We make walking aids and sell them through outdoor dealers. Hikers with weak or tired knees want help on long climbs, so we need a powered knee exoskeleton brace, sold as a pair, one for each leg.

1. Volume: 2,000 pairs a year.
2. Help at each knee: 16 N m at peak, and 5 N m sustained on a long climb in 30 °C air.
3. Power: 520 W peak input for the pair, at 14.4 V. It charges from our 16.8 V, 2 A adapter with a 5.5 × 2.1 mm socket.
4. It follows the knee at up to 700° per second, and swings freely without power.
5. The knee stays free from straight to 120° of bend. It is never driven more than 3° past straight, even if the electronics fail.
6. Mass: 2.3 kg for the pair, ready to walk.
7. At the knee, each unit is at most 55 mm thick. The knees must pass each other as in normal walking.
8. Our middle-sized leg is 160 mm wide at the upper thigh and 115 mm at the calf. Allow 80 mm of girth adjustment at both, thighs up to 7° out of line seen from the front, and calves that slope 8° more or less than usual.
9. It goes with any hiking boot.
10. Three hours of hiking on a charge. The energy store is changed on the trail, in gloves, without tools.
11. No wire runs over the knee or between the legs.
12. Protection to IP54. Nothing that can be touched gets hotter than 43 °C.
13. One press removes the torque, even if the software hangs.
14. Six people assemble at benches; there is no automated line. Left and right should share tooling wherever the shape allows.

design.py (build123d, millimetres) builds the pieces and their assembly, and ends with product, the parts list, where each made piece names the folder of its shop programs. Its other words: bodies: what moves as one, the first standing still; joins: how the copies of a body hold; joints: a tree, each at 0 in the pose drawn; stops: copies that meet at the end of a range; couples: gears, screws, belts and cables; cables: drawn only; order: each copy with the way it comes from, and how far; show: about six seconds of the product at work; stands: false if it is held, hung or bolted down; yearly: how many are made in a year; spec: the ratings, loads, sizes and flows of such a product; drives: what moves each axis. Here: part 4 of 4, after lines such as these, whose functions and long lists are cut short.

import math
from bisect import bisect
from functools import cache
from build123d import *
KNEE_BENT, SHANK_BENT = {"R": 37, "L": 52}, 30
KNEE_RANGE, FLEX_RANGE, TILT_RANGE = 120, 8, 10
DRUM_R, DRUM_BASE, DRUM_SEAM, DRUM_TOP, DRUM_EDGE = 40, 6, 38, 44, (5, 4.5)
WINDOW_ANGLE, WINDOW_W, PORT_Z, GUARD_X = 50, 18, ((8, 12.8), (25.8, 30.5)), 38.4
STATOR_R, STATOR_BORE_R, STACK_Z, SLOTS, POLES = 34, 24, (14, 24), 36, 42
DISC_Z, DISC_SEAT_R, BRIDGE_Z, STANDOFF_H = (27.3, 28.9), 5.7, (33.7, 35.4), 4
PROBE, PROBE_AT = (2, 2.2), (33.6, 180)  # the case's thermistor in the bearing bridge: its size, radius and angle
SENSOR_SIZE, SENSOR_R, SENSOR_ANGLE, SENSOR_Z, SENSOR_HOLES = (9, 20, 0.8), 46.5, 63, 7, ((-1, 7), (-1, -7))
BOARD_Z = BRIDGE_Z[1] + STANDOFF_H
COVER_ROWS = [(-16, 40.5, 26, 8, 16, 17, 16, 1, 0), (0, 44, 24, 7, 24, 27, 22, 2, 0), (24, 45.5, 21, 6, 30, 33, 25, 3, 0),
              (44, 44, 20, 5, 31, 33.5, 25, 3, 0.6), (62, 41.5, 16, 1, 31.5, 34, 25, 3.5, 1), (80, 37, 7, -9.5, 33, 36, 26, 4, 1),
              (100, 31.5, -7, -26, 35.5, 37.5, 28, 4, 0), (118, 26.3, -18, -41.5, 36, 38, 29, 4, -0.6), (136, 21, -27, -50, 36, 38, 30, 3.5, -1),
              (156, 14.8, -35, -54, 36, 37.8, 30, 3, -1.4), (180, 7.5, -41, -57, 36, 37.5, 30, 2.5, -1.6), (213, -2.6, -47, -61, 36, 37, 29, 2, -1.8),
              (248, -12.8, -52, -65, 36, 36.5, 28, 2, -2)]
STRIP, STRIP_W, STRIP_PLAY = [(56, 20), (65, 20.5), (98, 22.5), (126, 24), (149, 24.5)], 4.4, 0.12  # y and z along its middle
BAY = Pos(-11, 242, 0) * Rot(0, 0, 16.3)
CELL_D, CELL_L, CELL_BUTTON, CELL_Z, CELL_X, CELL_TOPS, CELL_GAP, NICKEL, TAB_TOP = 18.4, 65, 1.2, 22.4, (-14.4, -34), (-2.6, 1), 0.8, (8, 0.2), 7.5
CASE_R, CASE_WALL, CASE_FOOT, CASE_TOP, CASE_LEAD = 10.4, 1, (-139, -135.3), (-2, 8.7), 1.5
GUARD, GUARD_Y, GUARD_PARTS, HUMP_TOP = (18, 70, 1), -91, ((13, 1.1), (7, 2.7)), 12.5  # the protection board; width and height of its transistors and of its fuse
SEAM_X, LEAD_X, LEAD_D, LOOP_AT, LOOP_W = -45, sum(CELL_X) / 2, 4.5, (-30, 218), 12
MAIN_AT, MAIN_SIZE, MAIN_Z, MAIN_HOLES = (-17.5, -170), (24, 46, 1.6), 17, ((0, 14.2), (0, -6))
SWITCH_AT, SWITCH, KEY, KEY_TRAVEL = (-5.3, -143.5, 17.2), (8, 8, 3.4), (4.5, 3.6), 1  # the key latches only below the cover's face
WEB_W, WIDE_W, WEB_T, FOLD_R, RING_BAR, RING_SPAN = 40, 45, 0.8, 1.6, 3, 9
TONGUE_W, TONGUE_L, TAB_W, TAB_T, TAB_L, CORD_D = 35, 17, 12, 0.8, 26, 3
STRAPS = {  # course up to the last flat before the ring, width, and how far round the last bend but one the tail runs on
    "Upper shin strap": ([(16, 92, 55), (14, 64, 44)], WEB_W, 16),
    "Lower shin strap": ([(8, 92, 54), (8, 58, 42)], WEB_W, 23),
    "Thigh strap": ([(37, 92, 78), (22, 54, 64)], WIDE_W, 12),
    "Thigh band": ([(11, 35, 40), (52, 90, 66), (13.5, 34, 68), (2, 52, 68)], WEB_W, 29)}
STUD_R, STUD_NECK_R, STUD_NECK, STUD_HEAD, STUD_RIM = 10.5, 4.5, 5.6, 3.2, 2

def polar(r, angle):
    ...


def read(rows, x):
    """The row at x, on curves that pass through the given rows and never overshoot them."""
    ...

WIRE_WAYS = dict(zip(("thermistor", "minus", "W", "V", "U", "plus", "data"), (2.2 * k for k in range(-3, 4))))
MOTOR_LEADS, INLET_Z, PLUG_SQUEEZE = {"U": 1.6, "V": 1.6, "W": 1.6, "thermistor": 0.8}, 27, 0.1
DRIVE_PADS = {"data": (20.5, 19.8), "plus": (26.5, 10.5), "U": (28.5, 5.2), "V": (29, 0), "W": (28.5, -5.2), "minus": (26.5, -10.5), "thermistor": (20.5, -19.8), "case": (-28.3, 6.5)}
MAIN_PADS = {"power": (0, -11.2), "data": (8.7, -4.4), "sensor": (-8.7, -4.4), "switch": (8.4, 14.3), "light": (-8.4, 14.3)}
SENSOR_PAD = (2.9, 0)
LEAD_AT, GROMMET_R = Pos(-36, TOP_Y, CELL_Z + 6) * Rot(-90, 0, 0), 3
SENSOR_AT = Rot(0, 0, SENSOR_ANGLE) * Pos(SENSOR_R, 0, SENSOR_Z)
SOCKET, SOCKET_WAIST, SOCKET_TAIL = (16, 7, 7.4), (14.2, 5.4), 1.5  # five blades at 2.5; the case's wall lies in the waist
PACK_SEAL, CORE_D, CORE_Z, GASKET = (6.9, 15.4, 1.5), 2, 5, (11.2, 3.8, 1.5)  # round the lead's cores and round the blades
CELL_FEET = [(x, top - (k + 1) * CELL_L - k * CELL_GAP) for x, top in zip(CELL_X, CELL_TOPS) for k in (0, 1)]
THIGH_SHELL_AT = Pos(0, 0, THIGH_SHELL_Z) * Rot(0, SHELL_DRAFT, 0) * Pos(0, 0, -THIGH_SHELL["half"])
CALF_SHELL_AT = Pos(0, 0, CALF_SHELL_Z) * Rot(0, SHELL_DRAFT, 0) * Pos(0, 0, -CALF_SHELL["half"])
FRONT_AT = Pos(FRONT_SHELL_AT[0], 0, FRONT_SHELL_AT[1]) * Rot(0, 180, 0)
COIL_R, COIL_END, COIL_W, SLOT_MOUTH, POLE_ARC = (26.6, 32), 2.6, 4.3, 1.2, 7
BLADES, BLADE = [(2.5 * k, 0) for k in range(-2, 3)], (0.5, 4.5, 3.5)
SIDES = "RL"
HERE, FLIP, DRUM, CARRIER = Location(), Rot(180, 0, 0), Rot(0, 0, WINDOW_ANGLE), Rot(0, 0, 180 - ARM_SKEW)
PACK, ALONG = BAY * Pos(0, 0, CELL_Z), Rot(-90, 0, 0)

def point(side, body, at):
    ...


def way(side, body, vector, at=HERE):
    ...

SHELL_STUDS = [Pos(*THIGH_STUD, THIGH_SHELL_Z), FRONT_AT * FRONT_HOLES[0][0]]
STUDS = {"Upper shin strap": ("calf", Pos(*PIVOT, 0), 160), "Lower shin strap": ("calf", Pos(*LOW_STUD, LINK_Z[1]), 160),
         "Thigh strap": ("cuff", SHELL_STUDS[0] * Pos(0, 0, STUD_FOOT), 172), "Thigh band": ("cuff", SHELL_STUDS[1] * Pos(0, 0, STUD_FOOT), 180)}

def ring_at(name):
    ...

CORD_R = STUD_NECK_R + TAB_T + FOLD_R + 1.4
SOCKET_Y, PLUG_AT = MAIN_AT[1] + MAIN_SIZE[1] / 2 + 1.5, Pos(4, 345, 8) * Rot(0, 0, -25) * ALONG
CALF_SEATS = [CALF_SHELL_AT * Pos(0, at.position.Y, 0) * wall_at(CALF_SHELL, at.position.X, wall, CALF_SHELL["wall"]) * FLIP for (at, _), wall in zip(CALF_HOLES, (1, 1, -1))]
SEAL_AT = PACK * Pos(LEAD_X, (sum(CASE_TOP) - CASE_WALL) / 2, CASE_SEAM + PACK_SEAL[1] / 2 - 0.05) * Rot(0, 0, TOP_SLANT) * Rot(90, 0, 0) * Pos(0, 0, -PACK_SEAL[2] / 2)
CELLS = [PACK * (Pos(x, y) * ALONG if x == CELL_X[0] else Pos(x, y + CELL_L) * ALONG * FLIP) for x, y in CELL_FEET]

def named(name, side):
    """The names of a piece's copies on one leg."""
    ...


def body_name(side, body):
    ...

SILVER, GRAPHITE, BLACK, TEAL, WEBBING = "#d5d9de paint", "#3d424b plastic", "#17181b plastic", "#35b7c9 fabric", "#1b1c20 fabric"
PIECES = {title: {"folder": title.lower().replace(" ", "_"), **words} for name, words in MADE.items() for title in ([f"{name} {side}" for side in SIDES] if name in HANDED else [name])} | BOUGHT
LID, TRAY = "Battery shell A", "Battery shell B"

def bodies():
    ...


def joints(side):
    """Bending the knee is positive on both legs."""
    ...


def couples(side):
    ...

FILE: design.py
def joins(side):
    def pair(a, b, how, first=slice(None), second=slice(None)):
        ones, others = named(a, side)[first], named(b, side)[second]
        return [[ones[k % len(ones)], others[k % len(others)], how] for k in range(max(len(ones), len(others)))]

    one, two, three, four = (slice(k, k + 1) for k in range(4))
    upper, lower = slice(0, 4, 2), slice(1, 4, 2)
    pressed = [("Output bearing outer", "Actuator housing"), ("Output bearing inner", "Carrier"), ("Lip seal", "Actuator housing"), ("Planet pin", "Carrier"), ("Arm dowel", "Carrier"),
               ("Stop pin", "Lower arm"), ("Stop pin", "Stop block"), ("Tilt pin", "Lower arm"), ("Sun pinion", "Rotor shaft"), ("Rotor disc", "Rotor shaft")]
    glued = [("Stator", "Actuator housing"), ("Rotor ring", "Rotor disc"), ("Rotor magnet", "Rotor shaft"), ("Output magnet", "Lower arm"), ("Ring pin", "Ring gear"), ("Bridge pin", "Actuator housing"),
             ("Seal sleeve", "Carrier"), ("Window plug", "Actuator housing"), ("Stop bumper", "Thigh frame"), ("Power switch", "Thigh frame"), ("Light strip", "Thigh cover"), ("Light tape", "Light strip"),
             ("Thermal pad", "Drive board"), ("Case thermistor", "Bearing bridge"), ("Cell", TRAY), ("Cell ring", "Cell"), ("Protection board", LID), ("Pull loop", LID), ("Blade gasket", "Battery header"),
             *[(name, half) for name in ("Battery socket", "Pack seal") for half in (LID, TRAY)]]
    welded = [(LID, TRAY), ("Battery cap", LID)]
    sewn = [("Upper shin strap", "Calf shell"), ("Lower shin strap", "Calf shell"), ("Thigh strap", "Thigh shell"), ("Thigh band", "Front shell"), ("Hanger strap", "Thigh shell"),
            ("Calf pad", "Calf shell"), ("Thigh pad", "Thigh shell"), ("Front pad", "Front shell"), *[(f"{name} hook tape", name) for name in STRAPS]]
    rings = [("Upper shin strap", "Strap ring", one, one), ("Lower shin strap", "Strap ring", two, two), ("Thigh strap", "Wide ring", one, three), ("Thigh band", "Strap ring", three, four)]
    return [*(j for how, pairs in (("press", pressed), ("glue", glued), ("weld", welded), ("sew", sewn)) for a, b in pairs for j in pair(a, b, how)),
            *pair("Rotor bearing outer", "Gear cover", "glue", one), *pair("Rotor bearing outer", "Bearing bridge", "glue", two), *pair("Rotor bearing inner", "Rotor shaft", "glue", one),
            *(j for strip, cells in (("Cell bridge", upper), ("Cell link", upper), ("Cell link", lower), ("Cell tab", lower)) for j in pair("Cell", strip, "weld", cells)),
            *pair("Cell", "Barrier strip", "glue", lower), *pair("Battery header", "Main board", "solder"), *pair("Grommet", "Battery cap", "glue"),
            *pair("Shell insert", "Thigh shell", "press", slice(0, 2)), *pair("Shell insert", "Front shell", "press", slice(2, 4)),
            # A pivot pad pulls off its ring. The hook half is sewn to the bare shell or stuck on a stud's plate, the loop half stuck on the pad; the two are one piece
            *pair("Pad ring", "Calf shell", "sew", slice(0, 3)), *pair("Pad ring", "Stud plate", "glue", slice(3, 5)), *pair("Pivot pad", "Pad ring", "glue"),
            # It is the plunger's ball that gives, not a barb
            *pair(TRAY, "Plunger", "snap"),
            # Tongues and hanger are sewn loops; a strap is drawn through its ring and closed on its hook tape
            *pair("Hanger strap", "Buckle", "tie"), *(j for strap, ring, k, tongue in rings for j in pair(strap, ring, "tie", second=k) + pair("Strap tongue", ring, "tie", tongue, k))]


def order(side):
    def put(name, come=None, travel=45, which=slice(None), body="thigh", at=HERE, **more):
        found = [c for n in ([name] if isinstance(name, str) else name) for c in ([f"{n} {side}"] if n[0] == "@" else named(n, side)[which])]
        return {"put": found, **({"from": way(side, body, come, at), "travel": travel} if come else {}), **more}

    def group(name, *steps):
        return {"group": f"{name} {side}", "steps": list(steps)}

    def threaded(name, which=slice(None)):
        return put(name, which=which, in_place="threaded")

    def way_by(*move):
        return [round(Vector(move).length * v, 3) for v in way(side, "cuff", move)]

    def lacing(strap, ring, k, tongue):
        return [put(ring, out, 20, k, STUDS[strap][0], ring_at(strap) * FLIP), threaded(strap), threaded(f"{strap} hook tape"), threaded("Strap tongue", tongue), threaded("Release tab", tongue)]

    out, leg, up, front, rear = (0, 0, 1), (0, 0, -1), (0, 1, 0), (1, 0, 0), (-1, 0, 0)
    one, two, three, four = (slice(k, k + 1) for k in range(4))
    output, small = ["Output bearing outer", "Output bearing inner"], ["Rotor bearing outer", "Rotor bearing inner"]
    return [
        group("rotor", put("Rotor shaft"), put("Sun pinion", leg, 15), put("Rotor disc", out, 15), put(small, leg, 15, one), put("Rotor ring", leg, 15), put("Rotor magnet", out, 10)),
        group("bridge", put("Bearing bridge"), put(small, leg, 12, two), put("Standoff", out, 10), put("Case thermistor", out, 10)),
        group("cap", put("Actuator cap"), put("Cap seal", in_place="opened")),
        group("output", put("Carrier"), put(output, leg, 15), put("Planet pin", out, 20)),
        group("actuator", put("Actuator housing"), put("Lip seal", in_place="opened"), put("@output", out), put("Seal sleeve", leg, 12), put("Ring gear", out), put("Ring pin", out),
              put("Thrust washer", out, which=slice(0, 3)), put("Needle cage", out), put("Planet", out), put("Thrust washer", out, which=slice(3, 6)), put("Carrier plate", out), put("Carrier screw", out),
              put("Gear cover", out), put("Stator", out), put("@rotor", out), put("Bridge pin", out), put("@bridge", out), put("Window plug", front, 12, at=DRUM),
              put("Drive board", out), put("Board screw", out, which=slice(0, 3)), put("Thermal pad", out), put("@cap", out)),
        group("main board", put("Main board"), put("Battery header", out, 10), put("Blade gasket", up, 10, at=BAY)),
        group("cover", put("Thigh cover"), put("Light strip", rear, 20), threaded("Light tape")),
        group("arm", put("Lower arm"), put("Stop pin", out, 12, body="shank"), put("Stop block", out, 12, body="shank"), put("Output magnet", out, 12, body="shank")),
        group("calf", put("Calf shell"), put("Calf pad", front, 120, body="calf", at=CALF_SHELL_AT), *[put("Pad ring", out, 10, slice(k, k + 1), "calf", at) for k, at in enumerate(CALF_SEATS)],
              put("Side link", out, 20, body="calf"), put("Long stud screw", leg, 25, body="calf"), put("Black stud", out, 15, body="calf")),
        group("pack cap", put("Battery cap"), put("Grommet", up, 10), threaded("Pull loop")),
        *[group(f"cell {k + 1}", put("Cell", which=slice(k, k + 1)), put("Cell ring", out, 8, slice(k, k + 1), at=at)) for k, at in enumerate(CELLS)],
        group("cells", put("@cell 1"), put("Cell bridge", up, 10, at=BAY), put("@cell 3", rear, 20, at=BAY), put("Cell link", leg, 20),
              put("@cell 2", leg, 25), put("@cell 4", leg, 25), put("Cell tab", leg, 20), put("Barrier strip", out, 10)),
        group("lid", put(LID), put("Protection board", leg, 25)),
        group("pack", put(TRAY), put("@cells", out, 25), put(["Battery socket", "Pack seal"], out, 25), put("@lid", out, 25), put("@pack cap", out, 30)),
        *[group(shell.lower(), put(shell), put("Shell insert", rear, 10, slice(2 * k, 2 * k + 2), at=shell_at), put(pad, front, travel, at=shell_at), put("Stud plate", leg, 12, slice(k, k + 1), at=at),
                put("Cuff stud", out, 8, slice(k, k + 1), at=at), put("Stud screw", leg, 12, slice(k, k + 1), at=at), *[put(name, leg, 10, slice(k + 3, k + 4), at=at) for name in ("Pad ring", "Pivot pad")])
          for k, (shell, pad, shell_at, travel, at) in enumerate([("Thigh shell", "Thigh pad", THIGH_SHELL_AT, 90, SHELL_STUDS[0]), ("Front shell", "Front pad", FRONT_AT, 40, SHELL_STUDS[1])])],
        group("cuff", put("Thigh bow"), put("@thigh shell", front, 6, path=[way_by(6, 0, -6), way_by(6, 150, -6)]), put("@front shell", rear, 6, path=[way_by(-6, 0, -8), way_by(-6, -90, -8)]),
              put("Shell screw", rear, 20, slice(0, 2), at=THIGH_SHELL_AT), put("Shell screw", front, 20, slice(2, 4))),
        group("unit", put("Thigh frame"), put("Plunger", leg, 15), put("Sensor board", out), put("Board screw", out, which=slice(3, 5)), put("@actuator", out), put("Mount screw", leg, 15),
              put("@main board", out), put("Main board screw", out), put(["Power switch", "Power key"], out), put("@cover", out), put("Cover screw", leg, 15), put("Stop bumper", leg, 10), put("Joint ring", leg, 15),
              put("Arm dowel", leg, 15, body="shank"), put("@arm", leg, 15), put("Arm screw", leg, 15),
              put("Pivot disc", out, 12), put("@calf", front, 200, body="calf"), put("Outer bush", leg, 20), put("Inner bush", out, 20), put("Pivot screw", leg, 25),
              put("Inner pivot screw", out, 25), put("Tilt pin", out, 15), put("Silver stud", out, 15), put("Pivot pad", leg, 10, slice(0, 2)), put("Pivot pad", out, 10, three),
              put("@cuff", leg, 15), put("Hinge pin", rear, 70), put("Hinge clip", up, 12),
              *lacing("Lower shin strap", "Strap ring", two, two), *lacing("Upper shin strap", "Strap ring", one, one), *lacing("Thigh strap", "Wide ring", one, three),
              *lacing("Thigh band", "Strap ring", three, four), put("Buckle", up, 20), threaded("Hanger strap")),
        put("@unit", out if side == "L" else None, 300), put("@pack", up, 170, at=BAY), put("Lead plug", up, 20)]


def cable(side, body, d, finish, *stops):
    """Each stop is a place and the heading there, in the frame given with it."""
    return {"d": d, "finish": finish, "through": [[body_name(side, body), point(side, body, at * Pos(*p)), way(side, body, heading, at)] for at, p, heading in stops]}


def cord(side, name):
    """A lacing cord: through the tongue's fold, round the stud, and back."""
    body, stud, angle = STUDS[name]
    fold, neck = ring_at(name) * Pos(RING_SPAN + TONGUE_L, 0, 0), stud * Rot(0, 0, angle) * Pos(0, 0, STUD_NECK / 2)
    hand = 1 if (neck.inverse() * fold * Pos(0, 1, 0)).position.Y > (neck.inverse() * fold).position.Y else -1
    legs = []
    for y in (1, -1):
        corner, flank = (fold * Pos(3, y * (TONGUE_W / 2 + 2.5), 0)).position, (neck * Pos(0, y * hand * (CORD_R + 0.4), 0)).position
        seen = (neck.inverse() * Pos(corner)).position
        run = Vector(-seen.X, y * hand * (CORD_R + 0.4) - seen.Y, 0)
        near = Vector(0, y * hand * (CORD_R + 0.4), 0) - run * 0.5
        turn_out = (HERE, tuple(corner), tuple((flank - corner) * y))
        if name == "Upper shin strap" and y > 0:  # it climbs over the arm's edge
            turn_out, near = (HERE, (corner.X + 1, corner.Y - 12, -1), (0, 0, 1)), near - run * 0.2
        legs.append([(fold, (0, y * (TONGUE_W / 2 - 1), 0), (0, 1, 0)), turn_out, (neck, tuple(near), tuple(run * y)), (neck, (0, y * hand * (CORD_R + 0.4), 0), tuple(run * y)),
                     (neck, (CORD_R - 0.2, y * hand * TAB_W / 2, 0), (0.15 * y, -hand, 0))])
    return cable(side, body, CORD_D, WEBBING, *legs[0], *legs[1][::-1], legs[0][0])


# Supply: a 14.4 V pack on each leg, 18 A at the peak, through its protection board, the blade connector and the main board's fuse and load switch, and by an XT30 plug to the drive board.
# The blades' poles are minus, plus, the pack's thermistor, plus, minus. Pack, bus and phase leads are 18 AWG in FEP; each joint of cells has a balance lead.
# 3.3 V, 0.5 A: a regulator on the main board for processor, radio, inertial sensor and the output's Hall sensor; another on the drive board for controller and rotor encoder.
# 12 V, 50 mA: a regulator on the drive board for the gate drivers. The light tape runs on 14.4 V through a resistor.
# Motor: three phase leads from the drive board's bridge, and the winding's thermistor. Above 18.2 V a chopper there turns braking energy into heat in the cap.
# Heat: the motor loses 18 W at rated torque, and about 8 W in a steady climb, where it works in stance only. Drum, frame and arm shed 0.7 W/K; the drum's seat has thermal paste.
# A thermistor in the bearing bridge reads the drum's wall: the drive folds its current back from 41 C, and gives none at 43 C.
# From 96 degrees of bend the hoop lies against the back of the thigh, so the controller gives no flexing torque beyond 90; the flexion stop only ends the drive's own travel.
# The latching power switch opens the load switch and grounds the gate drivers' enable line, with no processor between. There is no brake and no fan.
# The top lead only charges. The charger is in the extension pack or the mains adapter; the protection board's charge port leaves the free plug dead.
def cables(side):
    hand, main, up, inward = 1 if side == "R" else -1, BAY * Pos(*MAIN_AT, MAIN_Z + MAIN_SIZE[2]), (0, 0, 1), (-1, 0, 0)
    ways = {name: DRUM * Pos(0, hand * y) for name, y in WIRE_WAYS.items()}

    def lead(d, colour, *stops):
        return cable(side, "thigh", d, f"{colour} plastic", *stops)

    def climb(name):
        """From the upper port, over the rotor's shoulder, to the drive board's underside."""
        at, (x, y) = ways[name], DRIVE_PADS[name]
        far = abs(y) > 12
        last = (-0.3, math.copysign(0.5, y * hand), 0.8) if far else (-0.7, 0.04 * y * hand, 0.7)
        return [(at, (36.9, 0, 29.3), (-0.7, 0, 0.7)), (at, (33.4, 0, 34), (-0.45, 0, 0.9)),
                *([(DRUM, (28, math.copysign(8.5, y * hand), 37.4), (-0.7, math.copysign(0.7, y * hand), 0))] if far else []), (DRUM, (x, y * hand, BOARD_Z), last)]

    def socket_of(name):
        """Into a plug that stands on the main board."""
        x, y = MAIN_PADS[name]
        return main, (x * hand, y, 4.3), (0, 0, -1)

    def pigtail(name, d, colour, *stops):
        return lead(d, colour, *stops, (ways[name], (DRUM_R + 2, 0, INLET_Z), inward), (ways[name], (GUARD_X + 0.8, 0, INLET_Z + 0.3), (-1, 0, 0.4)), *climb(name))

    def from_stator(name, colour):
        at, d, low = ways[name], MOTOR_LEADS[name], sum(PORT_Z[0]) / 2
        x = GUARD_X + d / 2 + 0.05
        return lead(d, colour, (at, (31, 0, STACK_Z[0] - COIL_END), (1, 0, -0.5)), (at, (36, 0, low), (1, 0, 0)), (at, (x, 0, low + 3.5), up), (at, (x, 0, PORT_Z[1][0] - 0.3), up), *climb(name))

    (front, rear), (low, high) = CELL_X, (CELL_FEET[1][1] - NICKEL[1], CELL_FEET[3][1] - NICKEL[1])
    (_, front_joint), (_, rear_joint), (switch_x, switch_y, switch_z) = CELL_FEET[0], CELL_FEET[2], SWITCH_AT
    (data_x, data_y), (sensor_x, sensor_y), (light_x, light_y) = ((x * hand, y) for x, y in map(MAIN_PADS.get, ("data", "sensor", "light")))
    board, board_foot, board_top, tails = HUMP_TOP - CASE_WALL - GUARD[2], GUARD_Y - GUARD[1] / 2 + 2, GUARD_Y + GUARD[1] / 2 - 2, SOCKET_Y + SOCKET[1] + SOCKET_TAIL / 2
    (probe_x, _), (case_x, case_y) = polar(*PROBE_AT), DRIVE_PADS["case"]
    minus, plus, sense, second_plus, second_minus = (MAIN_AT[0] + x for x, _ in BLADES)

    def to_socket(d, colour, x, pole):
        z = board - d / 2
        return lead(d, colour, (PACK, (LEAD_X + x, board_foot, z), (0, -1, 0)), (PACK, (LEAD_X + x, -131.5, z - 1), (0.1, -1, -0.2)), (PACK, (pole, tails, 4.6), (0.15, -0.3, -1)), (PACK, (pole, tails, 1.2), (0, 0, -1)))

    def jumper(colour, a, b, z):
        return lead(1.6, colour, (PACK, (a, tails + 0.2, -1.2), (0, 0, -1)), (PACK, ((a + b) / 2, tails + 0.2, z), (1, 0, 0)), (PACK, (b, tails + 0.2, -1.2), up))

    return [
        *[cord(side, name) for name in STRAPS], *[from_stator(name, colour) for name, colour in zip(MOTOR_LEADS, ("yellow", "blue", "white", "grey"))],
        *[pigtail(name, 1.6, colour, (main, (way * 2.5 * hand, MAIN_PADS["power"][1] - 4, 2.6), (0, -1, 0)), (main, (way * 2.5 * hand, -30, 3.4 + 1.6 * way * hand), (-0.1, -1, 0.2)))
          for name, colour, way in (("plus", "red", 1), ("minus", "black", -1))],
        *[lead(0.6, "white", (DRUM, (probe_x + 0.4 * way, 0, BRIDGE_Z[0] + PROBE[1]), up), (DRUM, (probe_x + 1.2 + 0.5 * way, 4 * hand, BOARD_Z - 2), (0.6, hand, 0.2)),
               (DRUM, (case_x + 1.4 * way, case_y * hand, BOARD_Z), (0.3, 0.3 * hand, 1))) for way in (1, -1)],
        pigtail("data", 1.5, "grey", (main, (data_x, data_y, 4.3), up), (main, (data_x, data_y - 7, 8), (0, -1, 0)), (main, (data_x, -25, 9.5), (-0.1 * hand, -1, 0))),
        lead(1.5, "grey", (SENSOR_AT, (*SENSOR_PAD, SENSOR_SIZE[2]), up), (main, (sensor_x, -26, 0), (0, 0.6, 1)), (main, (sensor_x, sensor_y - 7, 7), (0, 1, 0.1)), socket_of("sensor")),
        lead(1.2, "grey", (HERE, (read(COVER_ROWS, 70)[3] + 6.5, 70, STRIP[1][1]), (1, 0.3, 0.5)), (main, (light_x / 2 - 3, light_y - 6, 9), (0.6, 1, 0)), socket_of("light")),
        *[lead(0.8, colour, (BAY, (switch_x + 0.8, switch_y - SWITCH[1] / 2, switch_z + 2.5 + apart), (0, -1, 0.3)), (BAY, (switch_x - 2, switch_y - 9, switch_z + 10 + apart), (-0.6, -0.7, 0.3)),
               (main, (MAIN_PADS["switch"][0] * hand, MAIN_PADS["switch"][1] - apart, 4.3), (-0.2, -0.2, -1))) for colour, apart in (("white", 0.5), ("black", -0.5))],
        # Both ends of the string go to the protection board, and only its output to the socket
        lead(1.6, "black", (PACK, (front - 1, low - 0.8, TAB_TOP - 1.5), (-1, 0, 0.1)), (PACK, (LEAD_X + 4, low + 2, 8.3), (0, 1, 0)), (PACK, (LEAD_X + 4, board_foot, board - 0.8), (0, 1, 0.1))),
        lead(1.6, "red", (PACK, (rear + 1, high - 0.8, TAB_TOP - 1.5), (1, 0, 0.1)), (PACK, (LEAD_X - 4, high + 1, 8.3), (0, 1, 0.1)), (PACK, (LEAD_X - 4, board_foot, board - 0.8), (0, 1, 0.1))),
        to_socket(1.6, "black", -1.6, minus), to_socket(1.6, "red", 0.6, plus), to_socket(0.8, "blue", 2.3, sense), jumper("red", plus, second_plus, -4), jumper("black", minus, second_minus, -7),
        *[lead(0.8, "white", (PACK, (LEAD_X + 1.9 * way, y - CELL_GAP / 2, 4), up), (PACK, (LEAD_X + 2.4 * way, y - CELL_GAP / 2, board), up)) for way, y in ((1, front_joint), (-1, rear_joint))],
        lead(0.8, "white", (PACK, (LEAD_X, CELL_TOPS[0], 3.8), (0, -0.6, 1)), (PACK, (LEAD_X, -8, 5.1), (0, -1, 0)), (PACK, (LEAD_X, board_top + 5, 5.1), (0, -1, 0)), (PACK, (LEAD_X, board_top - 4, board), (0, -0.5, 1))),
        lead(CORE_D, "black", (LEAD_AT, (0, 0, -1), (0, 0, -1)), (SEAL_AT, (0, CORE_Z, 1), up), (PACK, (LEAD_X, -8, 7), (0, -1, 0)), (PACK, (LEAD_X, board_top + 8, 7.8), (0, -1, 0)), (PACK, (LEAD_X, board_top, board - 1), (0, -1, 0.2))),
        cable(side, "thigh", LEAD_D, WEBBING, (LEAD_AT, (0, 0, -1), up), (LEAD_AT, (0, 0, 4), up), (HERE, (-24, 290, 20), (0.35, 1, -0.25)), (PLUG_AT, (0, 0, 0), up))]


RATED_TORQUE, PEAK_TORQUE = 5.5, 16  # 0.85 and 2.5 N m at the motor, 7 to 1, 92% efficient
STRIDE = [({"right knee": 40, "left knee": -47, "right calf tilt": 5}, 1.1), ({"right knee": -12, "left knee": -30, "right calf tilt": 0, "left flex": 3}, 0.9),
          ({"right knee": -34, "left knee": 25, "left calf tilt": 4, "left flex": 0}, 1.1), ({"right knee": -15, "left knee": -27, "left calf tilt": 0, "right calf tilt": -5, "right flex": 3}, 0.9),
          ({"right knee": 40, "left knee": -49, "right calf tilt": 0, "right flex": 0}, 1.1), ({"right knee": 0, "left knee": 0}, 0.9)]
product = {
    "name": "Powered knee exoskeleton brace, pair",
    "yearly": 2000,
    "pieces": PIECES,
    "bodies": bodies(),
    "joins": [j for side in SIDES for j in joins(side)],
    "joints": [j for side in SIDES for j in joints(side)],
    "couples": [c for side in SIDES for c in couples(side)],
    "stops": [{"joint": body_name(side, "knee"), "at": end - KNEE_BENT[side], "between": [named("Stop block", side)[0], bumper]}
              for side in SIDES for end, bumper in zip((0, KNEE_RANGE), named("Stop bumper", side))]
    + [{"joint": body_name(side, "calf tilt"), "at": end, "between": named("Tilt pin", side) + named("Side link", side)} for side in SIDES for end in (-TILT_RANGE, TILT_RANGE)],
    "drives": [{"joint": body_name(side, "knee"), "by": named("Stator", side) + named("Rotor ring", side), "rated": RATED_TORQUE, "peak": PEAK_TORQUE, "speed": 860, "brake": False} for side in SIDES],
    "cables": [c for side in SIDES for c in cables(side)],
    "order": [step for side in SIDES for step in order(side)],
    "show": [{"move": move, "seconds": seconds} for move, seconds in STRIDE],
    "stands": False,  # it is worn
    # Drum and pack are sealed; the boards under the cover are lacquered, and their bay drains
    "spec": {"grams": 2300, "volts": 14.4, "watts": 520, "ip": 54, "loads": [{"joint": body_name(side, "knee"), "newton_metres": PEAK_TORQUE} for side in SIDES]}}
